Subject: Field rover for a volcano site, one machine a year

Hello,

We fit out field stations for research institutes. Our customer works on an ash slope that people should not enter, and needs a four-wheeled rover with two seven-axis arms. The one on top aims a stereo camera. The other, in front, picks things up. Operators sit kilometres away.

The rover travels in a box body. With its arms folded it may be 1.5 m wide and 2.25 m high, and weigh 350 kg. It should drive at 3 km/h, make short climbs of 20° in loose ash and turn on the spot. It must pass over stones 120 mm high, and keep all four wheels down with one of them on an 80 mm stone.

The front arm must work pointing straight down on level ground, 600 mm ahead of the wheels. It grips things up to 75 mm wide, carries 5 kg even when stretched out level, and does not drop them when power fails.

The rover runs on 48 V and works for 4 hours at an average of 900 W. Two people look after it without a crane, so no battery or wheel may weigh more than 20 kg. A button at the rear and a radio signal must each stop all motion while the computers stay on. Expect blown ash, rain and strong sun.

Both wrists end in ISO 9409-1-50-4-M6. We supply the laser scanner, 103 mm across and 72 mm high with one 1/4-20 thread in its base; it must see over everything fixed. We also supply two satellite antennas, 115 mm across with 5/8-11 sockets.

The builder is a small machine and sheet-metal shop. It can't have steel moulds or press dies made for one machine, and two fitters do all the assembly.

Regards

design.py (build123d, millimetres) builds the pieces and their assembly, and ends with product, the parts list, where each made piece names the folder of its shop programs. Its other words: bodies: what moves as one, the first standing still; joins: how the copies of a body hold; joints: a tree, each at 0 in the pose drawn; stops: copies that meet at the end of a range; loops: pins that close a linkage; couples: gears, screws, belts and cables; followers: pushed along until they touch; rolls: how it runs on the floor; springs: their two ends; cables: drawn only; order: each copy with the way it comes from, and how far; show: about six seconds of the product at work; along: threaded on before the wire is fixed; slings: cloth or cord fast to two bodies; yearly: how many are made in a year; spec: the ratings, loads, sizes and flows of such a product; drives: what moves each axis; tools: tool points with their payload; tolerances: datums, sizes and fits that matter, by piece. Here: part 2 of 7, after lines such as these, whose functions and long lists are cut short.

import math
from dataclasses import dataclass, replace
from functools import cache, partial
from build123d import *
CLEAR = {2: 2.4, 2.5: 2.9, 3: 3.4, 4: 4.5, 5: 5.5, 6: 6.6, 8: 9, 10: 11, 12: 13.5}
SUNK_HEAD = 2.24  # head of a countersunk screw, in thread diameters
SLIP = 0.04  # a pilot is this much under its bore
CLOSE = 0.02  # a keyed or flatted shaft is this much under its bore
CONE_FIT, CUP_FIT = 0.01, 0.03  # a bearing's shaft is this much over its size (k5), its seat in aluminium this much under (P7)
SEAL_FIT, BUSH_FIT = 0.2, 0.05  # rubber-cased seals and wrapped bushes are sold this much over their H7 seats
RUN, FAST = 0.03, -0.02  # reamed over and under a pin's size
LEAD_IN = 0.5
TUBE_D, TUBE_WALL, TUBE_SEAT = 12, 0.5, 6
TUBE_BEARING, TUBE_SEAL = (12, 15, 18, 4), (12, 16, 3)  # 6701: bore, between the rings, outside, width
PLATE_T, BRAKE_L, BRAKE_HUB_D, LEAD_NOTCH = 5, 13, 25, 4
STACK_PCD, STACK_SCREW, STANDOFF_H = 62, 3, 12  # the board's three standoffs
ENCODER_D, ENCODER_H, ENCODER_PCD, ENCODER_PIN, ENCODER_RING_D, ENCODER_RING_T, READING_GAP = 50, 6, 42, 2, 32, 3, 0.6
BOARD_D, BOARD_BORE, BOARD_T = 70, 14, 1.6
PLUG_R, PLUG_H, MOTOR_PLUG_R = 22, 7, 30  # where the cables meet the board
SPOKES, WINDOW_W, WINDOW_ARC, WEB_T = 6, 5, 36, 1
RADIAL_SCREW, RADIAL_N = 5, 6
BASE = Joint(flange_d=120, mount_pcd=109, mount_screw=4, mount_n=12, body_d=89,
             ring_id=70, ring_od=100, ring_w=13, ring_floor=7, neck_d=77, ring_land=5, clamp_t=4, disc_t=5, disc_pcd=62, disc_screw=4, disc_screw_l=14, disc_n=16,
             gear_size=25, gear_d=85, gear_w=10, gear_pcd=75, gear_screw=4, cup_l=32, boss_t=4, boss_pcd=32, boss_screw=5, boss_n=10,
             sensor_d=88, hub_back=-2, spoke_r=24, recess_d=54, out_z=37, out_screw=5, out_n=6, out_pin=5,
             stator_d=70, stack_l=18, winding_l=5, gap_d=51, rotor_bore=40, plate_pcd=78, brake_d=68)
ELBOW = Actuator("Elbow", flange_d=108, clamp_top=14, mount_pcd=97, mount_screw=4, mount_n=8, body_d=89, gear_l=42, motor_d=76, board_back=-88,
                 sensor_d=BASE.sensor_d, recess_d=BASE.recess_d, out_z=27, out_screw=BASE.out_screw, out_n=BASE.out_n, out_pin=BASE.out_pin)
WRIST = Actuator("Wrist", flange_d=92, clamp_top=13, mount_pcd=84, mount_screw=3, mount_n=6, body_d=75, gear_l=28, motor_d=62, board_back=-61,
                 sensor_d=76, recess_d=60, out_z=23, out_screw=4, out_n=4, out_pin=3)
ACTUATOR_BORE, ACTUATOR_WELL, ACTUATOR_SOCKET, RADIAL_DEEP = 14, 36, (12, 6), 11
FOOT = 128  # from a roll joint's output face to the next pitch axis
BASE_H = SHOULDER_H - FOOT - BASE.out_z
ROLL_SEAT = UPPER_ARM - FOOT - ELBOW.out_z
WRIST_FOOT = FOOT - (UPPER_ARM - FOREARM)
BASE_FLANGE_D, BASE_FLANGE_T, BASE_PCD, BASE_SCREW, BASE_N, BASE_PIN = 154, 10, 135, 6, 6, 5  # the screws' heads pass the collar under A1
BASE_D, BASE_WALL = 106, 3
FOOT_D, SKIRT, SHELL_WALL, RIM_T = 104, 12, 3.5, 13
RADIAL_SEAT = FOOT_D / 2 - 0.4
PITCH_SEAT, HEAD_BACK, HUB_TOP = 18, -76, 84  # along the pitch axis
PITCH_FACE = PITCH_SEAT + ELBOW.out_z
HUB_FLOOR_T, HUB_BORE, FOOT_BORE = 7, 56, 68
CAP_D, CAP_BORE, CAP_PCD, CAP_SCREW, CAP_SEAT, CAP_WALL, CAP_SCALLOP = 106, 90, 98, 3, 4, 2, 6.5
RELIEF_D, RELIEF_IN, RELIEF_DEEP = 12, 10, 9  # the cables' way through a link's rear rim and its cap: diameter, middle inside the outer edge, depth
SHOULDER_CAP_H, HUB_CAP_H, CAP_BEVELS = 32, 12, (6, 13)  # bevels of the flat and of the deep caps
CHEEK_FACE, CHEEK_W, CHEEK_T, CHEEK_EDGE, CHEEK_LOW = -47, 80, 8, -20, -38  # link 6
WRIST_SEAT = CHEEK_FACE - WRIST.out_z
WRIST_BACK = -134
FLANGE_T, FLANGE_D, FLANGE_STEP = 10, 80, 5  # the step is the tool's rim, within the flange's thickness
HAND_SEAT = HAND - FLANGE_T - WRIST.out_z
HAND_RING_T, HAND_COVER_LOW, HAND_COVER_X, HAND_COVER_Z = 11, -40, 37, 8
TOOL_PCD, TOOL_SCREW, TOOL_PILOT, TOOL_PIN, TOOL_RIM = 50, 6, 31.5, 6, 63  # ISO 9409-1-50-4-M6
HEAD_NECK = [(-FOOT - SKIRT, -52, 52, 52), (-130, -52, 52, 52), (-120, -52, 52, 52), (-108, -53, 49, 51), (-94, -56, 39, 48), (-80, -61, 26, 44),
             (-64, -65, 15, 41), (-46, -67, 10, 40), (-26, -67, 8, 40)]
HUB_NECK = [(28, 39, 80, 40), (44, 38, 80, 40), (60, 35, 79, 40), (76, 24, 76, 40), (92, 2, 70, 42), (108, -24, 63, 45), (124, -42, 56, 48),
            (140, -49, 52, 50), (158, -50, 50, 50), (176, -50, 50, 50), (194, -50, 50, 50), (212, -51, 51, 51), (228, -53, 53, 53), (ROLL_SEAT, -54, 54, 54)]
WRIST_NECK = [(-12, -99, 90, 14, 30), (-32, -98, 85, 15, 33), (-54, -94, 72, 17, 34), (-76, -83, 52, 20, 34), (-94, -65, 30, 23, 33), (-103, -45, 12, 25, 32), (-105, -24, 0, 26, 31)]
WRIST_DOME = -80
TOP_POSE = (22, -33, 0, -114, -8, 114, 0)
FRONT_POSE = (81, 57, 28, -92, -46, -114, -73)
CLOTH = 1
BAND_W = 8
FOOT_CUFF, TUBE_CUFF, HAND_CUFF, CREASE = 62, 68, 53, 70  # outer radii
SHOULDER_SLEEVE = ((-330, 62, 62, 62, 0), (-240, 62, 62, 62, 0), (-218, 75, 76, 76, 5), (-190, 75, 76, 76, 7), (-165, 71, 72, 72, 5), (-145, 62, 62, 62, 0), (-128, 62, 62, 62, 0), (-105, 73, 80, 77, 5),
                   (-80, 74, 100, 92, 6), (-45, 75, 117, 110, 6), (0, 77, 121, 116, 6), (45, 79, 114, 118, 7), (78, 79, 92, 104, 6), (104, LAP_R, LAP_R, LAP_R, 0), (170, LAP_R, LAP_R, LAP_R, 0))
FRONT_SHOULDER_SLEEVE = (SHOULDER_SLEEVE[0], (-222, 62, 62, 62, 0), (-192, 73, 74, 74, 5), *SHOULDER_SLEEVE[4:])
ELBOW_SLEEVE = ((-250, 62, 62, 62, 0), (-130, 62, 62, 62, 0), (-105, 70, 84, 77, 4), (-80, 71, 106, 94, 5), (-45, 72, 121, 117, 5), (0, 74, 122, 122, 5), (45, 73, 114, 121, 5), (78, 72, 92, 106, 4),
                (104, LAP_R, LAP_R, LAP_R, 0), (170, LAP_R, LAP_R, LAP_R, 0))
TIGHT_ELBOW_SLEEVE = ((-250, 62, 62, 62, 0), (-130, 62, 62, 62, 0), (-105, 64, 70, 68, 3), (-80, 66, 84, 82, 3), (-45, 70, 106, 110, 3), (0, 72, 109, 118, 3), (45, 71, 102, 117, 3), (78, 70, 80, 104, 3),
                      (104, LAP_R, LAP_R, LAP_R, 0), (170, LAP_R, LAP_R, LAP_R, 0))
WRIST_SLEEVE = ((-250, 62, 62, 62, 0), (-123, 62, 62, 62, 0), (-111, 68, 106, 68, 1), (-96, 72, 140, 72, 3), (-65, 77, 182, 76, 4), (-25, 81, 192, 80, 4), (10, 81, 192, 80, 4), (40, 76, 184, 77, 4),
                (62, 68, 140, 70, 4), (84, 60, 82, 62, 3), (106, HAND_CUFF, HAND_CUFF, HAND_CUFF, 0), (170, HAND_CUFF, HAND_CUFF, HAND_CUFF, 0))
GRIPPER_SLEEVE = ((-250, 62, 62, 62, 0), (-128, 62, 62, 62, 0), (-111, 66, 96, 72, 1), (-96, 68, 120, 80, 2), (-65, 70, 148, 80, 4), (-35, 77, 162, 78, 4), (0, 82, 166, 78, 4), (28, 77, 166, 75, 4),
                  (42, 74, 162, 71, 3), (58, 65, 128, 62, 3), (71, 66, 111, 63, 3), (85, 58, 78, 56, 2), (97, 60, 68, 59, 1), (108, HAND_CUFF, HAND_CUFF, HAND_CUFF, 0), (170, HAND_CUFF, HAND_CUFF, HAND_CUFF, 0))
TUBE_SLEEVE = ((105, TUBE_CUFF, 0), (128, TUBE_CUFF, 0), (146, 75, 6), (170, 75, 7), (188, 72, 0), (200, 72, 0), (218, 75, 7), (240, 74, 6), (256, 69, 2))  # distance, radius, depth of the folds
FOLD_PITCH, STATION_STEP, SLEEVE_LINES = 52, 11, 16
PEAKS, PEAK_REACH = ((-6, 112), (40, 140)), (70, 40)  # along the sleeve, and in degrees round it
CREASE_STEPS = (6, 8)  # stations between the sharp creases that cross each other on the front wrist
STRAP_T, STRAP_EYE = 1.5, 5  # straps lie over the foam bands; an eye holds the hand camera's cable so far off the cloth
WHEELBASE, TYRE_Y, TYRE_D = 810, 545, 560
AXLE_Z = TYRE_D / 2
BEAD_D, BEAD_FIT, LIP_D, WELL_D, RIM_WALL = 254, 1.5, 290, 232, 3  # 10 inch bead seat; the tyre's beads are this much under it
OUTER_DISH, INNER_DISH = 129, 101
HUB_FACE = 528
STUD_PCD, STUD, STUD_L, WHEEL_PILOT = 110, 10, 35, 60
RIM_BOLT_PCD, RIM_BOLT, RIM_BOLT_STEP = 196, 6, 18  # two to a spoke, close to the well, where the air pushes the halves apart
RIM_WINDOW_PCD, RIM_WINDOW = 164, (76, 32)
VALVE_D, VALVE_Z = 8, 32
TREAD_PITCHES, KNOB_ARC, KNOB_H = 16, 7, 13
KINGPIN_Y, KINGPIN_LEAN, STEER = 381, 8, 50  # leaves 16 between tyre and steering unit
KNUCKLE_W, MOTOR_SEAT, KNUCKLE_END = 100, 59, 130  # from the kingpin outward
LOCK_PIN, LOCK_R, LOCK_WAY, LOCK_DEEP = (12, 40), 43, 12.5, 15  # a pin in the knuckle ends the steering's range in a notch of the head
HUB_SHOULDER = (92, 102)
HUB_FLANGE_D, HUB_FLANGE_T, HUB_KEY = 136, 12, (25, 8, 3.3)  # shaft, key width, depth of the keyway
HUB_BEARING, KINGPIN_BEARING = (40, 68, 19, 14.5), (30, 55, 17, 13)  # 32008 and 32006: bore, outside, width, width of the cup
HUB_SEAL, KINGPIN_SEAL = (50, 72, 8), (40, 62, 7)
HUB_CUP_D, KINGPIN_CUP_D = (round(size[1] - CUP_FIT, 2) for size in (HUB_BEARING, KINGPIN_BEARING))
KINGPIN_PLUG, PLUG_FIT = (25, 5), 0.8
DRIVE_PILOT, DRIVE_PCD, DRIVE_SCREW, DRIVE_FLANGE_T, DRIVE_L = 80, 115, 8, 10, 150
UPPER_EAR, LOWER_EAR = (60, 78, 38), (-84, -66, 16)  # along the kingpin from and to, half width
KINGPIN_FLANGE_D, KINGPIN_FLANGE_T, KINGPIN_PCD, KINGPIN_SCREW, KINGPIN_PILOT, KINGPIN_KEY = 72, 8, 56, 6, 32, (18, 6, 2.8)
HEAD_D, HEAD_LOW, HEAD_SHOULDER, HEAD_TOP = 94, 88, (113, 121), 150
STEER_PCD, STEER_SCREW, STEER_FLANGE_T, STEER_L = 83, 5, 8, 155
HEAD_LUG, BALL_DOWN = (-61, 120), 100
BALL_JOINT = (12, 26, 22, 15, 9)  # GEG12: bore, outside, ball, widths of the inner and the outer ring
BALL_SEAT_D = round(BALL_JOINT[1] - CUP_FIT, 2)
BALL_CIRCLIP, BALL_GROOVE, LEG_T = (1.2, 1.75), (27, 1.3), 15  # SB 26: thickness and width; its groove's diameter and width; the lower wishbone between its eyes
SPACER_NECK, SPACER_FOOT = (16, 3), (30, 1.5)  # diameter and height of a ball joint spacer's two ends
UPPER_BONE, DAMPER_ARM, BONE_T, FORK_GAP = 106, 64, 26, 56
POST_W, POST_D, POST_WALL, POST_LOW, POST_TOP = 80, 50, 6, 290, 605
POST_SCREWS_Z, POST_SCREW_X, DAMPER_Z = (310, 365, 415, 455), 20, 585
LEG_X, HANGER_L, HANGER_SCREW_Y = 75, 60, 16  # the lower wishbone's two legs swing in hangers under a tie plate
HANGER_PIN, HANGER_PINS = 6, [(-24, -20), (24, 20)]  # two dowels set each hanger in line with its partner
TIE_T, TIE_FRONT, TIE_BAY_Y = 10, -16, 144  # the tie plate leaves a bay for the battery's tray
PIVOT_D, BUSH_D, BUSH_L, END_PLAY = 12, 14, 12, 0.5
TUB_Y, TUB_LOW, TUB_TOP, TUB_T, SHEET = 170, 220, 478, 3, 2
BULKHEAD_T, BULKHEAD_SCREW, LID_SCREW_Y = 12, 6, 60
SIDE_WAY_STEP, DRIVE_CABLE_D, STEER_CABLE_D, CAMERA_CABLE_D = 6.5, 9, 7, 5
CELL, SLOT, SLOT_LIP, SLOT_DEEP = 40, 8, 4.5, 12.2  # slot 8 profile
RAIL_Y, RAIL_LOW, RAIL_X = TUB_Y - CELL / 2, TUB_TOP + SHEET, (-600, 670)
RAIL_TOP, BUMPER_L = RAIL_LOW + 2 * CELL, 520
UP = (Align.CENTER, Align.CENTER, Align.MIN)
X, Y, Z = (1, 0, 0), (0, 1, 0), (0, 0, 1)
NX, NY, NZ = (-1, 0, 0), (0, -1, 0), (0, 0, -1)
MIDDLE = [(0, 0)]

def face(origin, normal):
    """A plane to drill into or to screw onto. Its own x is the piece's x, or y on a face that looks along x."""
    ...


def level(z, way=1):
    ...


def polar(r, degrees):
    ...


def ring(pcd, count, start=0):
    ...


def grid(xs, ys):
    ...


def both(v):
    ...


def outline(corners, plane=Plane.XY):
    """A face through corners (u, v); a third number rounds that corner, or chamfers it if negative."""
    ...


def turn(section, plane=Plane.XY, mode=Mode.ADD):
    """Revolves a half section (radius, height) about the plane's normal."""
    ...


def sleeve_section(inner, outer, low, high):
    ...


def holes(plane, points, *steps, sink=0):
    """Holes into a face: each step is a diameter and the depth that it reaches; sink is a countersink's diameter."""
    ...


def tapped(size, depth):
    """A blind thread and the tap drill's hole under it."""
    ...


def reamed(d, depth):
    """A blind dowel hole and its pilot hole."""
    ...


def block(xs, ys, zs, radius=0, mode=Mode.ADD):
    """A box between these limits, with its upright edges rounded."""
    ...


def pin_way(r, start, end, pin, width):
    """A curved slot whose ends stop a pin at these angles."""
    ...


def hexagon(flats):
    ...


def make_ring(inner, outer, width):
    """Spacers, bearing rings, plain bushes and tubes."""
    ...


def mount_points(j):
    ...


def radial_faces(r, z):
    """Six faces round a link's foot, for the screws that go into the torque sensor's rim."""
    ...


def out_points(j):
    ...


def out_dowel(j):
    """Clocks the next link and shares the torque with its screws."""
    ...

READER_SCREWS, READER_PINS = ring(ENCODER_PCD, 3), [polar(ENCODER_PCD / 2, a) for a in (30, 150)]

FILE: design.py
def make_encoder_reader():
    """Its rim, z = 0, stands on the brake and is located by two pins; it reads the motor's ring above it and the link's ring below."""
    bore, room = TUBE_BEARING[2] / 2, ENCODER_RING_D / 2 + 1
    with BuildPart() as reader:
        turn([(bore, -ENCODER_H), (ENCODER_D / 2, -ENCODER_H), (ENCODER_D / 2, 0), (room, 0), (room, BOARD_T - ENCODER_H), (bore, BOARD_T - ENCODER_H)])
        with Locations(*READER_PINS):
            Cylinder(ENCODER_PIN / 2, 2.5, align=UP)
        holes(level(-ENCODER_H, -1), READER_SCREWS, (CLEAR[STACK_SCREW], ENCODER_H), sink=SUNK_HEAD * STACK_SCREW)
        block(both(LEAD_NOTCH / 2), (-ENCODER_D, LEAD_NOTCH - ENCODER_D / 2), (-ENCODER_H, 0), mode=Mode.SUBTRACT)
    return reader.part


def make_link_encoder_ring():
    """Its hub, z = 0, stops on the tube's bearing and so sets the reading gap."""
    bore, hub, front = (TUBE_D + CLOSE) / 2, TUBE_BEARING[1] / 2 - 0.5, -BOARD_T - 2 * READING_GAP
    with BuildPart() as disc:
        turn([(bore, 0, -0.3), (hub, 0), (hub, front), (ENCODER_RING_D / 2, front), (ENCODER_RING_D / 2, front - ENCODER_RING_T), (bore, front - ENCODER_RING_T)])
    return disc.part


def make_gauge_ring(j):
    return make_ring(2 * j.spoke_r - WINDOW_W, 2 * j.spoke_r + WINDOW_W, 1)


def output_track(j, play=0):
    """Where an actuator's output runs in its case, from the rear face to the flange. The rollers are drawn as a ridge."""
    tube, neck, mid = ACTUATOR_BORE / 2 + 1 + play, j.sensor_d / 2 - 9 + play, j.clamp_top / 2
    return [(tube, j.board_back), (tube, 2 - play), (neck, 2 - play), (neck, mid - 2), (neck + 2, mid), (neck, mid + 2), (neck, j.clamp_top)]


def make_actuator_case(j):
    """Its rear face has a socket for the leads that come in, and one for those that go on through the hollow shaft."""
    pilot = (j.body_d - SLIP) / 2
    with BuildPart() as case:
        turn([*output_track(j, RUN), (j.flange_d / 2, j.clamp_top), (j.flange_d / 2, 0), (pilot, 0), (pilot, -j.gear_l, -1), (j.motor_d / 2, -j.gear_l), (j.motor_d / 2, j.board_back, -2)])
        holes(level(j.clamp_top), mount_points(j), (CLEAR[j.mount_screw], j.clamp_top), sink=SUNK_HEAD * j.mount_screw)
        for y in both(PLUG_R):
            block(both(ACTUATOR_SOCKET[0] / 2), (y - ACTUATOR_SOCKET[1] / 2, y + ACTUATOR_SOCKET[1] / 2), (j.board_back - PLUG_H + 2, j.board_back))
    return case.part


def make_actuator_output(j):
    under, rim, track = j.clamp_top + 1, (j.sensor_d - SLIP) / 2, output_track(j)
    with BuildPart() as output:
        turn([(ACTUATOR_BORE / 2, j.board_back), *track[:-1], (track[-1][0], under), (rim, under), (rim, j.out_z, -LEAD_IN), (j.recess_d / 2, j.out_z, -LEAD_IN), (j.recess_d / 2, j.out_z - 3),
              (ACTUATOR_WELL / 2, j.out_z - 3), (ACTUATOR_WELL / 2, j.ring_top), (ACTUATOR_BORE / 2, j.ring_top, -1)])
        holes(level(j.out_z), out_points(j), (j.out_screw, j.out_z - under))
        holes(level(j.out_z), out_dowel(j), (j.out_pin, j.out_pin + 5))
        if j is not WRIST:
            for side in radial_faces(j.sensor_d / 2, j.out_z - SKIRT / 2):
                holes(side, MIDDLE, (RADIAL_SCREW, RADIAL_DEEP))
    return output.part


# ================================================================ arm links, under the sleeves
ALONG_Y = Plane((0, 0, 0), x_dir=X, z_dir=Y)  # turn() about the pitch axis


def oval(plane, half_width, half_depth):
    """A section of a neck, 2 x half_width across the plane's x."""
    points = [plane.from_local_coords((half_width * math.cos(t), half_depth * math.sin(t))) for t in (math.pi * (k / 12 + 0.5) for k in range(24))]
    return Wire([Edge.make_spline(points, periodic=True, parameters=list(range(25)))])


def neck(rows, wall=0):
    """A loft through level rows; with wall, the room inside it."""
    sections = []
    for k, (z, y0, y1, half) in enumerate(rows):
        a, b = rows[max(k - 1, 0)], rows[min(k + 1, len(rows) - 1)]
        low, high = (wall * math.hypot(1, (b[i] - a[i]) / (b[0] - a[0])) for i in (1, 2))
        sections.append(oval(Plane((0, (y0 + low + y1 - high) / 2, z)), half - wall, (y1 - high - y0 - low) / 2))
    return Solid.make_loft(sections, ruled=True)


def wrist_neck(wall=0):
    return Solid.make_loft([oval(Plane((0, y, z), x_dir=X, z_dir=(0, *polar(1, 90 + lean))), half - wall, depth - wall) for y, z, lean, depth, half in WRIST_NECK], ruled=True)


def barrel(j, seat, back, cap_d):
    """Half sections of the head that holds a pitch joint: outside, and the room inside."""
    r, cap = j.flange_d / 2, cap_d / 2
    waist = cap - 2
    outer = [(0, seat), (r, seat), (r, seat - RIM_T - 3), (waist, seat - RIM_T - 13), (waist, back + 20), (cap, back + 10), (cap, back), (0, back)]
    room = [(0, seat - RIM_T), (waist - SHELL_WALL, seat - RIM_T, -1.2), (waist - SHELL_WALL, back + 8, -0.6), (0, back + 8)]
    return outer, room


@cache
def head_link_casting():
    """Outside and room of links 1 and 3."""
    outer, room = barrel(ELBOW, PITCH_SEAT, HEAD_BACK, CAP_D)
    with BuildPart() as skin:
        add(neck(HEAD_NECK))
        turn(outer, ALONG_Y)
    with BuildPart() as core:
        add(neck(HEAD_NECK[2:], SHELL_WALL))
        turn(room, ALONG_Y)
    return skin.part, core.part


def foot_features(z):
    """The socket that goes over a roll joint's torque sensor, whose face lies at z."""
    holes(level(z - SKIRT, -1), MIDDLE, (ELBOW.sensor_d, SKIRT), (FOOT_BORE, SKIRT + 9), sink=ELBOW.sensor_d + 2 * LEAD_IN)
    holes(level(z, -1), flipped(out_dowel(ELBOW)), (ELBOW.out_pin + RUN, 9))
    for side in radial_faces(RADIAL_SEAT, z - SKIRT / 2):
        holes(side, MIDDLE, (CLEAR[RADIAL_SCREW], 9), sink=SUNK_HEAD * RADIAL_SCREW)
        holes(side.offset(2), MIDDLE, (SUNK_HEAD * RADIAL_SCREW, 2))


def seat_features(j, plane):
    """The bore and threads that take a joint."""
    holes(plane, MIDDLE, (j.body_d, RIM_T + 1), sink=j.body_d + 2 * LEAD_IN)
    holes(plane, mount_points(j), *tapped(j.mount_screw, 8))


def cap_features(plane, cap_d, depth):
    holes(plane, MIDDLE, (cap_d - (CAP_D - CAP_BORE), depth))
    holes(plane, cap_points(cap_d), *tapped(CAP_SCREW, 4.8))


def cap_points(cap_d):
    return ring(cap_d - (CAP_D - CAP_PCD), 4, 45)


def cable_relief(plane, cap_d):
    """Lets power and bus pass the joint's board, below the axis."""
    holes(plane, [(0, RELIEF_IN - cap_d / 2)], (RELIEF_D, RELIEF_DEEP))


def make_head_link():
    """Links 1 and 3: a foot on a roll joint, and a head that holds the next pitch joint."""
    skin, core = head_link_casting()
    with BuildPart() as link:
        add(skin)
        add(core, mode=Mode.SUBTRACT)
        foot_features(-FOOT)
        seat_features(ELBOW, face((0, PITCH_SEAT, 0), Y))
        cap_features(face((0, HEAD_BACK, 0), NY), CAP_D, 9)
        cable_relief(face((0, HEAD_BACK, 0), NY), CAP_D)
    return link.part


@cache
def hub_link_casting():
    low, floor = PITCH_FACE - SKIRT + 1, PITCH_FACE + HUB_FLOOR_T
    with BuildPart() as skin:
        add(neck(HUB_NECK))
        turn([(0, low), (CAP_D / 2 - 2, low), (CAP_D / 2, HUB_TOP), (0, HUB_TOP)], ALONG_Y)
    with BuildPart() as core:
        add(neck([(30, floor + 1, 76, 34), (46, floor - 1, 78, 38), *HUB_NECK[2:-2], (ROLL_SEAT - RIM_T, *HUB_NECK[-3][1:])], SHELL_WALL))
    return skin.part, core.part


def make_hub_link():
    """Links 2 and 4: a hub on a pitch joint's output, and a tube that holds the next roll joint."""
    skin, core = hub_link_casting()
    inside, top = face((0, PITCH_FACE - SKIRT + 1, 0), NY), face((0, HUB_TOP, 0), Y)
    with BuildPart() as link:
        add(skin)
        add(core, mode=Mode.SUBTRACT)
        holes(inside, MIDDLE, (ELBOW.sensor_d, SKIRT - 1), (HUB_BORE, SKIRT + HUB_FLOOR_T), sink=ELBOW.sensor_d + 2 * LEAD_IN)
        cap_features(top, CAP_D, HUB_TOP - PITCH_FACE - HUB_FLOOR_T)
        holes(face((0, PITCH_FACE + HUB_FLOOR_T, 0), Y), out_points(ELBOW), (CLEAR[ELBOW.out_screw], HUB_FLOOR_T))
        holes(face((0, PITCH_FACE + HUB_FLOOR_T, 0), Y), out_dowel(ELBOW), (ELBOW.out_pin + RUN, HUB_FLOOR_T))
        seat_features(ELBOW, level(ROLL_SEAT))
    return link.part


@cache
def wrist_link_casting():
    outer, room = barrel(WRIST, WRIST_SEAT, WRIST_BACK, WRIST.flange_d)
    r, low = FOOT_D / 2, -WRIST_FOOT - SKIRT
    with BuildPart() as skin:
        turn([(0, low), (r, low), (r, WRIST_DOME - 7, -11.5), (0, WRIST_DOME)])
        add(wrist_neck())
        turn(outer, ALONG_Y)
    with BuildPart() as core:
        turn([(0, low + SKIRT + 6), (r - 4, low + SKIRT + 6, -1.2), (r - 4, WRIST_DOME - 10.5, -9.5), (0, WRIST_DOME - 4)])
        add(wrist_neck(SHELL_WALL))
        turn(room, ALONG_Y)
    return skin.part, core.part


def make_wrist_link():
    """Link 5: it reaches round the hand link and holds the wrist's pitch joint beside it."""
    skin, core = wrist_link_casting()
    with BuildPart() as link:
        add(skin)
        add(core, mode=Mode.SUBTRACT)
        foot_features(-WRIST_FOOT)
        seat_features(WRIST, face((0, WRIST_SEAT, 0), Y))
        cap_features(face((0, WRIST_BACK, 0), NY), WRIST.flange_d, 9)
    return link.part


COVER_POINTS = grid(both(HAND_COVER_X), [-HAND_COVER_Z])


def make_hand_link():
    """Link 6: a ring for the last joint on a cheek that bolts to the wrist's torque sensor."""
    r, low, pilot = WRIST.flange_d / 2, HAND_SEAT - HAND_RING_T, WRIST.recess_d - SLIP
    with BuildPart() as link:
        with BuildSketch(level(CHEEK_LOW)) as plan:
            Circle(r)
            add(outline([(-CHEEK_W / 2, CHEEK_EDGE), (-CHEEK_W / 2, CHEEK_FACE), (CHEEK_W / 2, CHEEK_FACE), (CHEEK_W / 2, CHEEK_EDGE)]))
            fillet([v for v in plan.vertices() if abs(abs(v.X) - CHEEK_W / 2) < 0.01 and v.Y > CHEEK_FACE], 10.5)
        extrude(amount=HAND_SEAT - CHEEK_LOW)
        block(both(r), (CHEEK_EDGE, r), (CHEEK_LOW, low), mode=Mode.SUBTRACT)
        turn(sleeve_section(pilot - 10, pilot, CHEEK_FACE - 2, CHEEK_FACE), ALONG_Y)
        holes(level(HAND_SEAT), MIDDLE, (WRIST.body_d, HAND_SEAT - CHEEK_LOW), sink=WRIST.body_d + 2 * LEAD_IN)
        holes(level(HAND_SEAT), mount_points(WRIST), *tapped(WRIST.mount_screw, 7.8))
        inside = face((0, CHEEK_EDGE, 0), Y)
        block(both(CHEEK_W / 2 - 6), (CHEEK_FACE + CHEEK_T, 0), (CHEEK_LOW, low), 6.4, Mode.SUBTRACT)
        holes(inside, out_points(WRIST), (CLEAR[WRIST.out_screw], CHEEK_EDGE - CHEEK_FACE))
        holes(face((0, CHEEK_FACE, 0), NY), flipped(out_dowel(WRIST)), *reamed(WRIST.out_pin + RUN, 4.6))
        holes(inside, COVER_POINTS, *tapped(CAP_SCREW, 6))
        with BuildSketch(face((0, CHEEK_FACE - 2, 0), NY)):  # cable way
            with Locations((0, CHEEK_LOW / 2)):
                SlotCenterToCenter(-CHEEK_LOW, 14, rotation=90)
        extrude(amount=-14, mode=Mode.SUBTRACT)
    return link.part


def make_hand_cover():
    r, top = WRIST.flange_d / 2, HAND_SEAT - HAND_RING_T - 0.3
    with BuildPart() as cover:
        turn([(0, HAND_COVER_LOW), (r, HAND_COVER_LOW, -CAP_BEVELS[1]), (r, top), (0, top)])
        with BuildPart(mode=Mode.SUBTRACT):
            turn([(0, HAND_COVER_LOW + CAP_WALL), (r - CAP_WALL, HAND_COVER_LOW + CAP_WALL, 1 - CAP_BEVELS[1]), (r - CAP_WALL, top), (0, top)])
            for x, v in COVER_POINTS:  # screw lugs
                block((x - 4, x + 12) if x > 0 else (x - 12, x + 4), (CHEEK_EDGE, CHEEK_EDGE + 5), (-v - 4, -v + 4), mode=Mode.SUBTRACT)
        block(both(r), (-r, CHEEK_EDGE), (HAND_COVER_LOW, top), mode=Mode.SUBTRACT)
        holes(face((0, r, 0), Y), COVER_POINTS, (6.5, r - CHEEK_EDGE - 5), (CLEAR[CAP_SCREW], r - CHEEK_EDGE))
    return cover.part


def make_link_cap(d, high, relief=True):
    """Closes a pitch joint's side; it stands on z = 0. Each screw sits in a walled scallop"""
    r, rim, deep = d / 2, (CAP_D - CAP_BORE) / 2, high > HUB_CAP_H
    crown = CAP_BEVELS[deep]
    dome = [(r - rim, CAP_SEAT), (r - CAP_WALL, CAP_SEAT + 1), (r - CAP_WALL, high - CAP_WALL, 1 - crown)] if deep else [(r - rim, high - CAP_WALL, -2)]
    with BuildPart() as cap:
        turn([(0, high), (r, high, -crown), (r, 0), (r - rim, 0), *dome, (0, high - CAP_WALL)])
        for width, floor, mode in ((CAP_SCALLOP + 2 * CAP_WALL, CAP_SEAT - 1, Mode.ADD), (CAP_SCALLOP, CAP_SEAT, Mode.SUBTRACT)):
            with BuildSketch(level(floor)):
                with PolarLocations(r, 4, 45):
                    SlotCenterToCenter(CAP_D - CAP_PCD, width)
            extrude(amount=high, mode=mode)
        turn([(0, high), (r, high, -crown), (r, 0), (0, 0)], mode=Mode.INTERSECT)
        holes(level(CAP_SEAT), cap_points(d), (CLEAR[CAP_SCREW], CAP_SEAT))
        if relief:
            cable_relief(level(CAP_SEAT + 1), d)
    return cap.part


BASE_PINS = [polar(BASE_PCD / 2, a) for a in (30, 150)]  # they locate and clock the base on its plate


def make_arm_base():
    r, bore, tube, room, collar = BASE.flange_d / 2, BASE.body_d / 2, BASE_D / 2, BASE_D / 2 - BASE_WALL, BASE_H - RIM_T
    with BuildPart() as base:
        turn([(room, 0, -LEAD_IN), (BASE_FLANGE_D / 2, 0, -LEAD_IN), (BASE_FLANGE_D / 2, BASE_FLANGE_T, -1), (tube, BASE_FLANGE_T), (tube, collar), (r, collar), (r, BASE_H, -LEAD_IN), (bore, BASE_H, -LEAD_IN),
              (bore, collar), (room, collar)])
        holes(level(BASE_H), mount_points(BASE), *tapped(BASE.mount_screw, 8))
        holes(level(BASE_FLANGE_T), ring(BASE_PCD, BASE_N), (CLEAR[BASE_SCREW], BASE_FLANGE_T), sink=SUNK_HEAD * BASE_SCREW)
        holes(level(BASE_FLANGE_T), BASE_PINS, (BASE_PIN + RUN, BASE_FLANGE_T))
    return base.part


def make_tool_flange():
    pilot = (WRIST.recess_d - SLIP) / 2
    with BuildPart() as flange:
        turn([(TOOL_PILOT / 2, 0, -LEAD_IN), (TOOL_PILOT / 2, -FLANGE_T), (pilot - 5, -FLANGE_T), (pilot - 5, -FLANGE_T - 2), (pilot, -FLANGE_T - 2, -LEAD_IN), (pilot, -FLANGE_T), (FLANGE_D / 2, -FLANGE_T), (FLANGE_D / 2, -FLANGE_STEP, -LEAD_IN),
              (TOOL_RIM / 2, -FLANGE_STEP), (TOOL_RIM / 2, 0, -LEAD_IN)])
        holes(level(-FLANGE_STEP), out_points(WRIST), (CLEAR[WRIST.out_screw], FLANGE_T - FLANGE_STEP), sink=SUNK_HEAD * WRIST.out_screw)
        holes(level(0), out_points(WRIST), (SUNK_HEAD * WRIST.out_screw, FLANGE_STEP))  # the heads' way past the rim
        holes(level(0), out_dowel(WRIST), (WRIST.out_pin + RUN, FLANGE_T))
        holes(level(0), ring(TOOL_PCD, 4), (TOOL_SCREW, FLANGE_T + 2))
        holes(level(0), [polar(TOOL_PCD / 2, 45)], (TOOL_PIN, FLANGE_T + 2))
    return flange.part


# ================================================================ sleeves
def row_at(rows, s):
    """Sizes between two rows, blended smoothly."""
    s = min(max(s, rows[0][0]), rows[-1][0])
    k = max(i for i in range(len(rows) - 1) if rows[i][0] <= s)
    a, b = rows[k], rows[k + 1]
    h = b[0] - a[0]
    t = (s - a[0]) / h

    def slope(i, n):
        if not 0 < i < len(rows) - 1:
            return 0
        p, q = ((rows[m + 1][n] - rows[m][n]) / (rows[m + 1][0] - rows[m][0]) for m in (i - 1, i))
        return 2 * p * q / (p + q) if p * q > 0 else 0

    return [(1 + 2 * t) * (1 - t) ** 2 * a[n] + t * (1 - t) ** 2 * h * slope(k, n) + t * t * (3 - 2 * t) * b[n] + t * t * (t - 1) * h * slope(k + 1, n) for n in range(1, len(a))]


class Cloth:
    """Half of a tube of cloth, between two seams in the plane z = 0. u runs along it, t round it."""

    def cloth(self, u, t, depth):
        """A point that lies so deep under the outside."""
        normal = (self.point(u, t + 0.1) - self.point(u, t - 0.1)).cross(self.point(u + STATION_STEP, t) - self.point(u - STATION_STEP, t))
        on_seam = abs(math.sin(t)) < 1e-6
        return self.point(u, t) - Vector(normal.X, normal.Y, 0 if on_seam else normal.Z).normalized() * depth

    def hem(self, t, depth, way):
        """How far a line along the sleeve runs to the lower or the upper hem, and the point where it ends."""
        axis, at = self.cut(way)
        near, far = 20, 500
        for _ in range(24):
            u = (near + far) / 2
            p = list(self.cloth(way * u, t, depth))
            near, far = (u, far) if way * p[axis] < way * at else (near, u)
        p[axis] = at
        return u, Vector(*p)

    def net(self, side, depth):
        """Lines of points from hem to hem."""
        angles = [side * math.pi * i / SLEEVE_LINES for i in range(SLEEVE_LINES + 1)]
        columns = [[self.cloth(0, t, depth)] for t in angles]
        for way in (-1, 1):
            usual = self.hem(side * math.pi / 2, 0, way)[0]
            count = round(usual / STATION_STEP)
            for t, column in zip(angles, columns):
                reach, end = self.hem(t, depth, way)
                column.reverse()
                column += [self.cloth(way * (k * STATION_STEP + (reach - count * STATION_STEP) * (k / count) ** 3), t, depth) for k in range(1, count)] + [end]
        return columns


class TubeSleeve(Cloth):
    """Cloth round link 2 or 4, along x."""

    def cut(self, way):
        return 0, TUBE_SLEEVE[-1 if way > 0 else 0][0]

    def point(self, u, t):
        x = (TUBE_SLEEVE[0][0] + TUBE_SLEEVE[-1][0]) / 2 + u
        r, fold = row_at(TUBE_SLEEVE, x)
        r += fold * (0.6 * math.sin(2 * math.pi * x / FOLD_PITCH + 1.6 * math.sin(2 * t + x / 60)) + 0.4 * math.sin(x / 13 - 1.5 * math.cos(2 * t)))
        return Vector(x, r * math.cos(t), r * math.sin(t))


@dataclass(frozen=True)
class BentSleeve(Cloth):
    """Cloth over a pitch joint. The lower link comes along +x to the origin, the upper one bends toward +y; both are turned back by lean."""
    rows: tuple
    angle: float  # of the joint
    lean: float
    start: float  # hems, along the two links
    end: float
    phase: float  # of the folds
    crumple: float = 0  # depth of its sharp creases
    peak: float = 0  # how far the slack stands out over the motor, outside the bend

    def cut(self, way):
        if way < 0:
            return 0, polar(self.start, self.lean)[0]
        axis = int(abs(self.angle) - self.lean > 45)
        return axis, polar(self.end, abs(self.angle) - self.lean)[axis]

    def puff(self, u, t):
        """How far the cloth stands out at the peaks and between sharp creases, which die out toward seams and cuffs."""
        between = math.prod(abs(math.sin((math.pi * u / STATION_STEP + way * SLEEVE_LINES * t) / step)) for way, step in zip((1, -1), CREASE_STEPS))
        slack = min(max((self.end + 30 - abs(u)) / 40, 0), 1) * min(1.5 * abs(math.sin(t)), 1) ** 2
        corner = max(0, *(1 - math.hypot((u - along) / PEAK_REACH[0], (math.degrees(t) - about) / PEAK_REACH[1]) for along, about in PEAKS))
        return self.crumple * slack * between ** 0.7 + self.peak * corner

    def point(self, u, t):
        half, r0, way = math.radians(abs(self.angle)) / 2, row_at(self.rows, 0)[0], 1 if u > 0 else -1
        s, swing = max(abs(u) - r0 * half, 0), max(half - abs(u) / r0, 0)
        crease, gather = CREASE * math.tan(half), 0.06 + 0.4 * math.cos(half) ** 4  # inside the bend the cloth is gathered to this share of its length
        free = (crease + r0 * half) / (1 - gather)
        s_in, share = crease + gather * abs(u) + (1 - gather) * 6 * math.log1p(math.exp((abs(u) - free) / 6)), math.sin(min(abs(u) / free, 1) * math.pi / 2)
        r_in, r_out = CREASE + (row_at(self.rows, way * s_in)[0] - CREASE) * share, row_at(self.rows, way * s)[0]
        link = (abs(self.angle) if u > 0 else 0) - self.lean
        along, across = Vector(*polar(way, link)), Vector(*polar(1, link + 90))
        inner, outer = along * s_in + across * r_in, along * (s - r_out * math.sin(swing)) - across * r_out * math.cos(swing)
        centre = inner + (outer - inner) * (r_in / (r_in + r_out * math.cos(swing)))
        c, n = math.cos(t), math.sin(t)
        rim = ((inner if c > 0 else outer) - centre) * abs(c)
        _, motor, other, fold = row_at(self.rows, way * (centre + rim * share).dot(along))
        high = motor if n * self.angle < 0 else other
        full = 1 + min(max(high / r_out - 1, 0), 0.6) * 0.22 * (2 * c * n) ** 2 * (c < 0 or half < 0.5)
        ray = rim + Vector(0, 0, high * n)
        a = 2 * math.pi * u / FOLD_PITCH + 2.4 * c * math.sin(u / 70 + self.phase) + 2.6 * n ** 3 * math.cos(u / 55 + 2 * self.phase)
        b = 2 * math.pi * u / (1.7 * FOLD_PITCH) - 3.5 * c + 2 * n ** 3 + self.phase
        ease = 1 - max(c, 0) * (2 - max(c, 0)) / (1 + math.exp((abs(u) - free - 12) / 6))
        return centre + ray * full + ray.normalized() * ease * (fold * (0.6 * math.sin(a + 0.5 * math.cos(a)) + 0.5 * math.sin(b) + 0.4) + ease * self.puff(u, t))


def facets(net, guide, side):
    """Stiff cloth lies flat between its creases. Each mesh of a net folds along the diagonal that lies deeper in the guide."""
    for i, k in grid(range(len(net) - 1), range(len(net[0]) - 1)):
        mesh = [(i, k), (i + 1, k), (i + 1, k + 1), (i, k + 1)]
        a, b, c, d = (guide[m][n] for m, n in mesh)
        first = side * (b - a).cross(d - a).dot(c - a) > 0
        a, b, c, d = (net[m][n] for m, n in mesh[first:] + mesh[:first])
        yield from ((a, b, c), (a, c, d))


def closed_by(polygons):
    return Solid(Shell([Face(Wire.make_polygon(corners)) for corners in polygons])).fix()


def make_sleeve_half(sleeve, side):
    """One of the two panels of a sleeve section, as it hangs on the arm. The cloth that is gathered inside a bend, and pays out over the joint's range, is one crease."""
    outside, inside = sleeve.net(side, 0), sleeve.net(side, CLOTH)
    seams = [[*outside[i], *inside[i][::-1]] for i in (0, -1)]
    hems = [[line[k] for line in (*outside, *inside[::-1])] for k in (0, -1)]
    with BuildPart() as half:
        add(closed_by([*facets(outside, inside, side), *facets(inside, inside, side), *seams, *hems]))
    return half.part


def make_sleeve_strap(r, eye=True):
    """Drawn tight round a sleeve; its eye lies toward +y. Its overlap isn't drawn."""
    with BuildPart() as strap:
        with BuildSketch():
            Circle(r + STRAP_T)
            if eye:
                with Locations((0, r + STRAP_EYE)):
                    Circle(CAMERA_CABLE_D / 2 + STRAP_T)
                    Circle(CAMERA_CABLE_D / 2, mode=Mode.SUBTRACT)
            Circle(r, mode=Mode.SUBTRACT)
        extrude(amount=BAND_W)
    return strap.part


SLEEVES = {
    "Elbow sleeve": BentSleeve(ELBOW_SLEEVE, TOP_POSE[3], 18, -170, 120, 1.9),
    "Top shoulder sleeve": BentSleeve(SHOULDER_SLEEVE, TOP_POSE[1], 27, -267, 118, 0.4),
    "Top wrist sleeve": BentSleeve(WRIST_SLEEVE, TOP_POSE[5], 21, -163, 126, 3.1),
    "Front shoulder sleeve": BentSleeve(FRONT_SHOULDER_SLEEVE, FRONT_POSE[1], -29, -260, 117, 2.5),
    "Front elbow sleeve": BentSleeve(TIGHT_ELBOW_SLEEVE, FRONT_POSE[3], 2, -160, 118, 1.9),
    "Front wrist sleeve": BentSleeve(GRIPPER_SLEEVE, FRONT_POSE[5], 21, -163, 126, 5.3, crumple=9, peak=24),
}


# ================================================================ wheels
def ribbon(path, thick, lift=0):
    """Corners of a strip that lies to the left of a path, lift away from it. A third number is a bend's inside radius."""
    points, sides = [Vector(*p[:2]) for p in path], ([], [])
    ways = [(b - a).normalized() for a, b in zip(points, points[1:])]
    for corner, p, a, b in zip(path, points, ways[:1] + ways, ways + ways[-1:]):
        out, left = Vector(-a.Y - b.Y, a.X + b.X) / (1 + a.dot(b)), a.cross(b).Z > 0
        for side, off in zip(sides, (lift, lift + thick)):
            q = p + out * off
            side.append((q.X, q.Y, corner[2] + (thick - off if left else off)) if len(corner) > 2 else (q.X, q.Y))
    return sides[0] + sides[1][::-1]


def rim_path(dish):
    """The tyre's side of a rim half, from the centre hole to the lip."""
    return [(WHEEL_PILOT / 2, 0), (WELL_D / 2, 0, 8), (WELL_D / 2, dish - 79, 8), (BEAD_D / 2, dish - 61, 8), (BEAD_D / 2, dish - 14, 4), (LIP_D / 2 - 5, dish - 11, 4), (LIP_D / 2, dish - 1)]


RIM_BOLTS = [p for k in (-1, 1) for p in ring(RIM_BOLT_PCD, 4, k * RIM_BOLT_STEP)]

VALVE_SEAT = Plane((0, WELL_D / 2 - RIM_WALL, VALVE_Z), x_dir=X, z_dir=NY)


def make_rim_half(dish):
    with BuildPart() as rim:
        turn(ribbon(rim_path(dish), RIM_WALL))
        with BuildSketch():
            with PolarLocations(RIM_WINDOW_PCD / 2, 4, 45):
                Ellipse(RIM_WINDOW[1] / 2, RIM_WINDOW[0] / 2)
        extrude(amount=RIM_WALL, mode=Mode.SUBTRACT)
        holes(level(RIM_WALL), ring(STUD_PCD, 4), (CLEAR[STUD], RIM_WALL))
        holes(level(RIM_WALL), RIM_BOLTS, (CLEAR[RIM_BOLT], RIM_WALL))
        if dish == OUTER_DISH:
            holes(VALVE_SEAT.offset(1), MIDDLE, (VALVE_D, RIM_WALL + 2))
    return rim.part


def make_tyre():
    """22 x 10-10, z across it."""
    r, bead, lip = TYRE_D / 2, (BEAD_D - BEAD_FIT) / 2, LIP_D / 2
    seat = (OUTER_DISH + INNER_DISH) / 2 - 14
    outer = [(bead, seat - 17), (bead, seat, -2.4), (lip - 5, seat + 3, -3), (lip + 1, seat + 15), (160, 123), (164, 121), (180, 126.5), (196, 130), (204, 129.8), (205.5, 131.5), (208.5, 131.5), (210, 129.7), (224, 126), (240, 119), (249, 110), (254, 99), (261, 73), (265, 48), (r - KNOB_H, 22)]
    inner = [(bead + 22, seat - 6), (203, 119), (238, 104), (r - KNOB_H - 11, 48)]

    def across(half):
        return half + [(p[0], -p[1], *p[2:]) for p in half[::-1]]

    def knob(w0, w1):
        top = [r - max(abs(w) - 20, 0) ** 2 / 430 for w in (w0, w1)]
        return [(top[0] - 20, w0 - 2), (top[0], w0 + 1), (top[1], w1 - 1), (top[1] - 20, w1 + 2)]

    short_lug, long_lug = [(238, 102), (263, 104), (257, 124), (241, 131), (232, 118)], [(238, 106), (259, 111), (250, 129), (226, 134), (222, 120)]
    rows = [(knob(-17, 17), 0), (knob(24, 52), 0.56), (knob(60, 90), 0.12), (knob(82, 104), 0.66), (short_lug, 0.18), (long_lug, 0.7)]  # section, lag in pitches
    rows += [([(a, -w) for a, w in section], lag) for section, lag in rows[1:]]
    with BuildPart() as tyre:
        turn(across(outer))
        knobs = [(Solid.revolve(outline(section, Plane.XZ), KNOB_ARC, Axis.Z), lag) for section, lag in rows]
        add([Rot(0, 0, 360 * (k + lag) / TREAD_PITCHES - KNOB_ARC / 2) * solid for solid, lag in knobs for k in range(TREAD_PITCHES)])
        turn(across([(bead - 1, seat - 16), *inner]), mode=Mode.SUBTRACT)
    return tyre.part


def make_tyre_valve():
    with BuildPart() as valve:
        turn([(0, -RIM_WALL - 0.5), (VALVE_D / 2, -RIM_WALL - 0.5), (VALVE_D / 2, 0), (6, 0), (4, 12), (4, 16), (4.8, 16), (4.8, 26, 2), (0, 26)])
    return valve.part


def keyway(key, low, high, mode):
    shaft, width, depth = key
    slack = 0 if mode == Mode.SUBTRACT else 0.1
    block((0, shaft / 2 + depth - 2 * slack), both(width / 2 - slack / 2), (low, high), mode=mode)


HUB_OUT = HUB_FACE - KINGPIN_Y
HUB_END, HUB_PLUG_D, HUB_PLUG_Z = MOTOR_SEAT + 4 - HUB_OUT, 34, -32


def make_wheel_hub():
    """Its face is z = 0."""
    journal, shoulder, pilot = (HUB_BEARING[0] + CONE_FIT) / 2, HUB_SHOULDER[1] + HUB_BEARING[2] - HUB_OUT, (WHEEL_PILOT - 0.2) / 2
    with BuildPart() as hub:
        turn([(HUB_KEY[0] / 2, HUB_END, -LEAD_IN), (journal, HUB_END, -1), (journal, shoulder), (HUB_SEAL[0] / 2, shoulder, -1), (HUB_SEAL[0] / 2, -HUB_FLANGE_T, 2), (HUB_FLANGE_D / 2, -HUB_FLANGE_T, -1),
              (HUB_FLANGE_D / 2, 0, -1), (pilot, 0), (pilot, 8, -1), (HUB_PLUG_D / 2, 8, -LEAD_IN), (HUB_PLUG_D / 2, HUB_PLUG_Z), (HUB_KEY[0] / 2, HUB_PLUG_Z)])
        holes(level(0), ring(STUD_PCD, 4), (STUD, HUB_FLANGE_T))
        keyway(HUB_KEY, HUB_END, HUB_PLUG_Z, Mode.SUBTRACT)
    return hub.part


def make_wheel_cap():
    r = HUB_PLUG_D / 2 + 0.04
    with BuildPart() as cap:
        turn([(0, -14), (r, -14, -1), (r, 0), (WHEEL_PILOT / 2 - 1, 0), (WHEEL_PILOT / 2 - 4, 20, 6), (9, 20), (7, 24, 1), (0, 24)])
    return cap.part


# ================================================================ steering and suspension
LEAN = Rot(KINGPIN_LEAN, 0, 0)


def on_kingpin(out, up):
    """y and z of a point given across and along the kingpin."""
    return tuple((LEAN * Pos(0, out, up)).position)[1:]


HEAD_PIVOT, BALL_CENTRE = ((KINGPIN_Y + y, AXLE_Z + z) for y, z in (on_kingpin(*HEAD_LUG), on_kingpin(0, -BALL_DOWN)))
PIVOT_Y = HEAD_PIVOT[0] - UPPER_BONE
LOWER_BONE = BALL_CENTRE[0] - PIVOT_Y
DAMPER_L = math.hypot(DAMPER_ARM, DAMPER_Z - HEAD_PIVOT[1])
STEER_SCREWS = ring(STEER_PCD, 6, 30)
EYE_W, LUG_W = POST_W - 2 * POST_WALL - 2 - END_PLAY, FORK_GAP - 2 - END_PLAY


def make_knuckle():
    """Carries hub and drive; the origin is where the kingpin meets the axle."""
    slope, half = math.radians(KINGPIN_LEAN), KNUCKLE_W / 2
    (up_low, up_top, up_w), (down_low, down_top, down_w) = UPPER_EAR, LOWER_EAR
    root_up, root_down = ((MOTOR_SEAT, (s + MOTOR_SEAT * math.sin(slope)) / math.cos(slope), 8.5) for s in (up_low, down_top))
    side = [on_kingpin(-up_w, up_low), on_kingpin(-up_w, up_top), (*on_kingpin(MOTOR_SEAT + 25, up_top), 6), (KNUCKLE_END - 24, 48, 12), (KNUCKLE_END, 48), (KNUCKLE_END, -48),
            (KNUCKLE_END - 24, -48, 12), (*on_kingpin(MOTOR_SEAT + 3, down_low), 6), on_kingpin(-down_w, down_low), on_kingpin(-down_w, down_top), root_down, root_up]
    with BuildPart() as knuckle:
        extrude(outline(side, Plane.YZ), half, both=True)
        for way in (-1, 1):
            block(sorted((way * up_w, way * half)), (-60, MOTOR_SEAT), (0, 100), mode=Mode.SUBTRACT)
            block(sorted((way * down_w, way * half)), (-60, MOTOR_SEAT), (-100, 0), mode=Mode.SUBTRACT)
        seat, end = face((0, MOTOR_SEAT, 0), NY), face((0, KNUCKLE_END, 0), Y)
        holes(seat, MIDDLE, (DRIVE_PILOT, 14), (HUB_CUP_D, HUB_SHOULDER[0] - MOTOR_SEAT), (HUB_BEARING[1] - 8, HUB_SHOULDER[1] - MOTOR_SEAT), sink=DRIVE_PILOT + 2 * LEAD_IN)
        holes(end, MIDDLE, (HUB_SEAL[1], HUB_SEAL[2]), (HUB_CUP_D, KNUCKLE_END - HUB_SHOULDER[1]), sink=HUB_SEAL[1] + 2 * LEAD_IN)
        holes(seat, ring(DRIVE_PCD, 4, 45), *tapped(DRIVE_SCREW, 18))
        top = Plane(LEAN * Pos(0, 0, up_top))
        holes(top, MIDDLE, (KINGPIN_PILOT, up_top - up_low), sink=KINGPIN_PILOT + 2 * LEAD_IN)
        holes(top, ring(KINGPIN_PCD, 6), (KINGPIN_SCREW, up_top - up_low))
        holes(top, [(0, LOCK_R)], (LOCK_PIN[0] + FAST, up_top - up_low))
        holes(Plane(LEAN * Pos(0, 0, down_low) * Rot(180, 0, 0)), MIDDLE, (BALL_JOINT[0], down_top - down_low))
    return knuckle.part


KINGPIN_LAND = HEAD_SHOULDER[0] - KINGPIN_BEARING[2]
KINGPIN_TOP = HEAD_TOP - 4


def make_kingpin():
    low, flange, journal = UPPER_EAR[1], UPPER_EAR[1] + KINGPIN_FLANGE_T, (KINGPIN_BEARING[0] + CONE_FIT) / 2
    with BuildPart() as pin:
        turn([(KINGPIN_PLUG[0] / 2, low - 6, -LEAD_IN), ((KINGPIN_PILOT - SLIP) / 2, low - 6, -LEAD_IN), ((KINGPIN_PILOT - SLIP) / 2, low), (KINGPIN_FLANGE_D / 2, low), (KINGPIN_FLANGE_D / 2, flange), (KINGPIN_SEAL[0] / 2, flange, 1),
              (KINGPIN_SEAL[0] / 2, KINGPIN_LAND, -1), (journal, KINGPIN_LAND), (journal, KINGPIN_TOP, -1), (KINGPIN_KEY[0] / 2, KINGPIN_TOP, -LEAD_IN), (KINGPIN_KEY[0] / 2, KINGPIN_LAND - 3), (KINGPIN_PLUG[0] / 2, KINGPIN_LAND - 3)])
        holes(level(flange), ring(KINGPIN_PCD, 6), (CLEAR[KINGPIN_SCREW], KINGPIN_FLANGE_T), sink=SUNK_HEAD * KINGPIN_SCREW)
        keyway(KINGPIN_KEY, KINGPIN_LAND - 3, KINGPIN_TOP, Mode.SUBTRACT)
    return pin.part


def make_kingpin_plug():
    """Shuts the kingpin's bore, and with it the way along the key to the bearings."""
    r, high = (KINGPIN_PLUG[0] + PLUG_FIT) / 2, KINGPIN_PLUG[1]
    with BuildPart() as plug:
        turn([(0, 0), (r, 0), (r, high, -LEAD_IN), (r - 1.5, high), (r - 1.5, 1.5), (0, 1.5)])
    return plug.part


def cross_holes(half, points, d):
    holes(face((half, 0, 0), X), points, (d, 2 * half))


def make_steering_head():
    with BuildPart() as head:
        turn([(0, HEAD_LOW), (HEAD_D / 2, HEAD_LOW), (HEAD_D / 2, HEAD_TOP), (0, HEAD_TOP)])
        lug = [(-LUG_W / 2, -30), (-LUG_W / 2, HEAD_LUG[0] - BONE_T / 2), (LUG_W / 2, HEAD_LUG[0] - BONE_T / 2), (LUG_W / 2, -30)]
        extrude(outline(lug, level(HEAD_LUG[1])), BONE_T / 2, both=True)
        fillet([e for e in head.edges().filter_by(Axis.Z) if abs(abs(e.center().X) - LUG_W / 2) < 0.01 and e.center().Y > -HEAD_D / 2], 8.5)
        top, low = level(HEAD_TOP), level(HEAD_LOW, -1)
        holes(top, MIDDLE, (KINGPIN_SEAL[1], 12), (KINGPIN_CUP_D, HEAD_TOP - HEAD_SHOULDER[1]), (KINGPIN_BEARING[1] - 7, HEAD_TOP - HEAD_SHOULDER[0]), sink=KINGPIN_SEAL[1] + 2 * LEAD_IN)
        holes(low, MIDDLE, (KINGPIN_SEAL[1], KINGPIN_SEAL[2]), (KINGPIN_CUP_D, HEAD_SHOULDER[0] - HEAD_LOW), sink=KINGPIN_SEAL[1] + 2 * LEAD_IN)
        holes(top, STEER_SCREWS, *tapped(STEER_SCREW, 10))
        with BuildSketch(level(HEAD_LOW)):
            pin_way(LOCK_R, 90 - STEER, 90 + STEER, LOCK_PIN[0], LOCK_WAY)
        extrude(amount=LOCK_DEEP, mode=Mode.SUBTRACT)
        cross_holes(LUG_W / 2, [HEAD_LUG], BUSH_D)
    return head.part


def mirrored(half):
    """An outline from its right half."""
    return half + [(-p[0], *p[1:]) for p in half[::-1]]


def make_upper_wishbone():
    """Its inner pivot is the x axis."""
    eye, fork, end = EYE_W / 2, POST_W / 2, UPPER_BONE + BONE_T / 2
    with BuildPart() as bone:
        extrude(outline(mirrored([(eye, -BONE_T / 2), (eye, 30, 10), (fork, 44, 10), (fork, end, 3), (FORK_GAP / 2, end), (FORK_GAP / 2, 46, 8.5)])), BONE_T / 2, both=True)
        block(both(20), (16, 35), both(BONE_T), 8.5, Mode.SUBTRACT)
        cross_holes(eye, MIDDLE, BUSH_D)
        cross_holes(fork, [(DAMPER_ARM, 0), (UPPER_BONE, 0)], PIVOT_D)
    return bone.part


def make_lower_wishbone():
    """Two legs take the wheel's pull and braking to the chassis. It carries no weight, so it is thick only at its eyes.
    It is fitted with its +z down, so that it rests on the ball joint's ring by the shoulder; a circlip shuts the seat."""
    inner, outer, tip, thin = LEG_X - EYE_W / 2, LEG_X + EYE_W / 2, 21, LEG_T / 2
    side = [(0, LOWER_BONE - 58, 10), (outer - 32, BONE_T / 2, 8.5), (inner, BONE_T / 2), (inner, -BONE_T / 2), (outer, -BONE_T / 2), (outer, 32, 20), (tip, LOWER_BONE - 24, 20), (tip, LOWER_BONE + tip, tip - 1)]
    with BuildPart() as bone:
        extrude(outline(mirrored(side)[:-1]), BONE_T / 2, both=True)
        for way in (-1, 1):
            block(both(outer), (BONE_T / 2, LOWER_BONE + tip), sorted((way * thin, way * BONE_T)), mode=Mode.SUBTRACT)
        holes(level(thin), [(0, LOWER_BONE)], (BALL_SEAT_D, thin + BALL_JOINT[4] / 2), (24, 2 * thin), sink=BALL_JOINT[1] + 2 * LEAD_IN)
        holes(level(BALL_JOINT[4] / 2 + BALL_GROOVE[1]), [(0, LOWER_BONE)], BALL_GROOVE)
        cross_holes(outer, MIDDLE, BUSH_D)
    return bone.part


POST_PIVOTS = [(PIVOT_Y - TUB_Y, z) for z in (HEAD_PIVOT[1], DAMPER_Z)]
POST_RAIL_SCREWS = grid(both(POST_SCREW_X), (RAIL_LOW + CELL / 2, RAIL_TOP - CELL / 2))
TIE_LOW = TUB_LOW - TIE_T
HANGER_SCREWS, HANGERS = grid([0], both(HANGER_SCREW_Y)), grid(both(LEG_X), both(PIVOT_Y))
TIE_BOLTS, TIE_PINS = ([(x + u, y + v) for x, y in HANGERS for u, v in points] for points in (HANGER_SCREWS, HANGER_PINS))
TIE_EDGE_SCREWS, TIE_FLOOR_SCREWS = grid([0], (*both(40), *both(120))), grid(both(90), both(TIE_BAY_Y + 9))  # into the bulkhead, and into nuts in the tub's floor


def make_suspension_post():
    """A channel whose back, y = 0, is screwed to tub and rail."""
    with BuildPart() as post:
        block(both(POST_W / 2), (0, POST_D), (POST_LOW, POST_TOP))
        block(both(POST_W / 2 - POST_WALL), (POST_WALL, POST_D), (POST_LOW, POST_TOP), mode=Mode.SUBTRACT)
        cross_holes(POST_W / 2, POST_PIVOTS, PIVOT_D)
        holes(face((0, 0, 0), NY), grid([0], POST_SCREWS_Z), (CLEAR[BULKHEAD_SCREW], POST_WALL))
        holes(face((0, 0, 0), NY), POST_RAIL_SCREWS, (CLEAR[8], POST_WALL))
    return post.part


def make_hanger():
    """A short length of the posts' channel; its back is z = 0."""
    with BuildPart() as hanger:
        block(both(POST_W / 2), both(HANGER_L / 2), (-POST_D, 0))
        block(both(POST_W / 2 - POST_WALL), both(HANGER_L / 2), (-POST_D, -POST_WALL), mode=Mode.SUBTRACT)
        cross_holes(POST_W / 2, [(0, BALL_CENTRE[1] - TIE_LOW)], PIVOT_D)
        holes(level(0), HANGER_SCREWS, (CLEAR[8], POST_WALL))
        holes(level(0), HANGER_PINS, (HANGER_PIN + RUN, POST_WALL))
    return hanger.part


def make_tie_plate():
    """Lies under the tub and joins the hangers of one axle; its x points to the rover's nearer end."""
    x, y = LEG_X + POST_W / 2, round(PIVOT_Y + HANGER_L / 2)
    half = [(x, y, 6), (-x, y, 6), (-x, TIE_BAY_Y, 6), (TIE_FRONT, TIE_BAY_Y, 8)]
    with BuildPart() as plate:
        extrude(outline(half + [(p[0], -p[1], p[2]) for p in half[::-1]]), TIE_T)
        block((25, 80), both(100), (0, TIE_T), 20, Mode.SUBTRACT)
        holes(level(TIE_T), TIE_EDGE_SCREWS + TIE_FLOOR_SCREWS, (CLEAR[BULKHEAD_SCREW], TIE_T))
        holes(level(TIE_T), TIE_BOLTS, (CLEAR[8], TIE_T))
        holes(level(TIE_T), TIE_PINS, (HANGER_PIN, TIE_T))
    return plate.part


def make_taper_ring(size, cup):
    """The cup's back lies on z = 0; the cone is drawn with its rollers as one band."""
    bore, outer, width, cup_w = size
    track = (bore + 3 * outer) / 8 - 2.5

    def race(z, gap):
        return track + z * math.tan(math.radians(15)) + gap, z

    with BuildPart() as part:
        turn([race(0, 0.03), (outer / 2, 0, -1), (outer / 2, cup_w), race(cup_w, 0.03)] if cup else
             [(bore / 2, 0), (bore / 2 + 2.5, 0), (bore / 2 + 2.5, 1.5), race(1.5, 0), race(width - 3, 0), (bore / 2 + 6, width - 3), (bore / 2 + 6, width), (bore / 2, width, -1)])
    return part.part


def make_bearing_nut(size):
    d, outer, high = size
    with BuildPart() as nut:
        turn([(d / 2, 0), (outer / 2, 0, -2.5), (outer / 2, high), (d / 2, high)])
        with PolarLocations(outer / 2, 4):
            Box(5, 6, high, align=UP, mode=Mode.SUBTRACT)
    return nut.part


def make_flanged_bush(bore, length, flange):
    """A wrapped bush with a wall of 1; the underside of its flange is z = 0."""
    r = (bore + BUSH_FIT) / 2 + 1
    with BuildPart() as bush:
        turn([(bore / 2, 1), (flange / 2, 1), (flange / 2, 0), (r, 0), (r, 1 - length, -0.4), (bore / 2, 1 - length)])
    return bush.part


def make_shoulder_screw():
    r = (PIVOT_D - SLIP) / 2
    with BuildPart() as screw:
        turn([(0, -16), (5, -16, -1), (5, -3), (4, -3), (4, 0), (r, 0, -0.3), (r, POST_W), (9, POST_W), (9, POST_W + 8, -1), (0, POST_W + 8)])
        extrude(outline(hexagon(6), level(POST_W + 8)), -5, mode=Mode.SUBTRACT)
    return screw.part


def make_ball_joint(outer):
    bore, d, ball, long, short = BALL_JOINT
    with BuildPart() as part:
        Cylinder(d / 2, short) if outer else Cylinder(ball, long)
        Sphere(ball / 2 + 0.03 * outer, mode=Mode.SUBTRACT if outer else Mode.INTERSECT)
        Hole(bore / 2)
    return part.part


def make_ball_circlip():
    """It has no lugs, which would touch the ball."""
    thick, wide = BALL_CIRCLIP
    with BuildPart() as clip:
        turn(sleeve_section(BALL_GROOVE[0] - 2 * wide, BALL_GROOVE[0], 0, thick))
        block(both(3), (-BALL_GROOVE[0], 0), (0, thick), mode=Mode.SUBTRACT)
    return clip.part


BALL_SPACER = BALL_DOWN + LOWER_EAR[0] - BALL_JOINT[3] / 2


def make_ball_spacer():
    """Its neck, z = 0, bears on the ball. The upper one's foot spreads the clamp over the knuckle's ear; the lower one's is wider than the wishbone's bore, and catches it if the joint fails."""
    bore, (neck_d, neck_h), (foot_d, foot_h) = BALL_JOINT[0] / 2 + 0.1, SPACER_NECK, SPACER_FOOT
    with BuildPart() as spacer:
        turn([(bore, 0), (neck_d / 2, 0), (neck_d / 2, neck_h, 1), (foot_d / 2, BALL_SPACER - foot_h), (foot_d / 2, BALL_SPACER), (bore, BALL_SPACER)])
    return spacer.part


def make_drive_gearmotor():
    """Its face is z = 0, and the shaft points up."""
    with BuildPart() as motor:
        turn([(15, 3), ((DRIVE_PILOT - SLIP) / 2, 3, -LEAD_IN), ((DRIVE_PILOT - SLIP) / 2, 0), (46, 0), (46, -70, -2), (43, -70), (43, 15 - DRIVE_L, -2), (35, 15 - DRIVE_L), (35, -DRIVE_L, -3), (7, -DRIVE_L), (7, -DRIVE_L - 8),
              (0, -DRIVE_L - 8), (0, -30), (15, -30)])
        block(both(KNUCKLE_W / 2), both(KNUCKLE_W / 2), (-DRIVE_FLANGE_T, 0), 8)
        holes(level(3), MIDDLE, (30, 33))
        holes(level(0), ring(DRIVE_PCD, 4, 45), (CLEAR[DRIVE_SCREW], DRIVE_FLANGE_T))
    return motor.part


def make_steering_gearmotor():
    pilot = (KINGPIN_SEAL[1] - SLIP) / 2
    with BuildPart() as motor:
        turn([(15, 3), (pilot, 3, -LEAD_IN), (pilot, 0), (HEAD_D / 2, 0), (HEAD_D / 2, -STEER_FLANGE_T), (36, -STEER_FLANGE_T), (36, -66, -2), (31, -66), (31, 12 - STEER_L, -2), (25, 12 - STEER_L), (25, -STEER_L, -2),
              (0, -STEER_L), (0, -30), (15, -30)])
        turn([(0, 28), (6, 28), (6, 42), (0, 42)], face((0, 0, 28 - STEER_L), X))
        holes(level(0), STEER_SCREWS, (CLEAR[STEER_SCREW], STEER_FLANGE_T))
    return motor.part


def make_keyed_output(key, length):
    """A gearmotor's output shaft with its parallel key."""
    r = (key[0] - CLOSE) / 2
    with BuildPart() as shaft:
        turn([(0, -29.9), (14.95, -29.9), (14.95, 3), (r, 3), (r, length, -1), (0, length)])
        keyway(key, 8, length - 3, Mode.ADD)
    return shaft.part
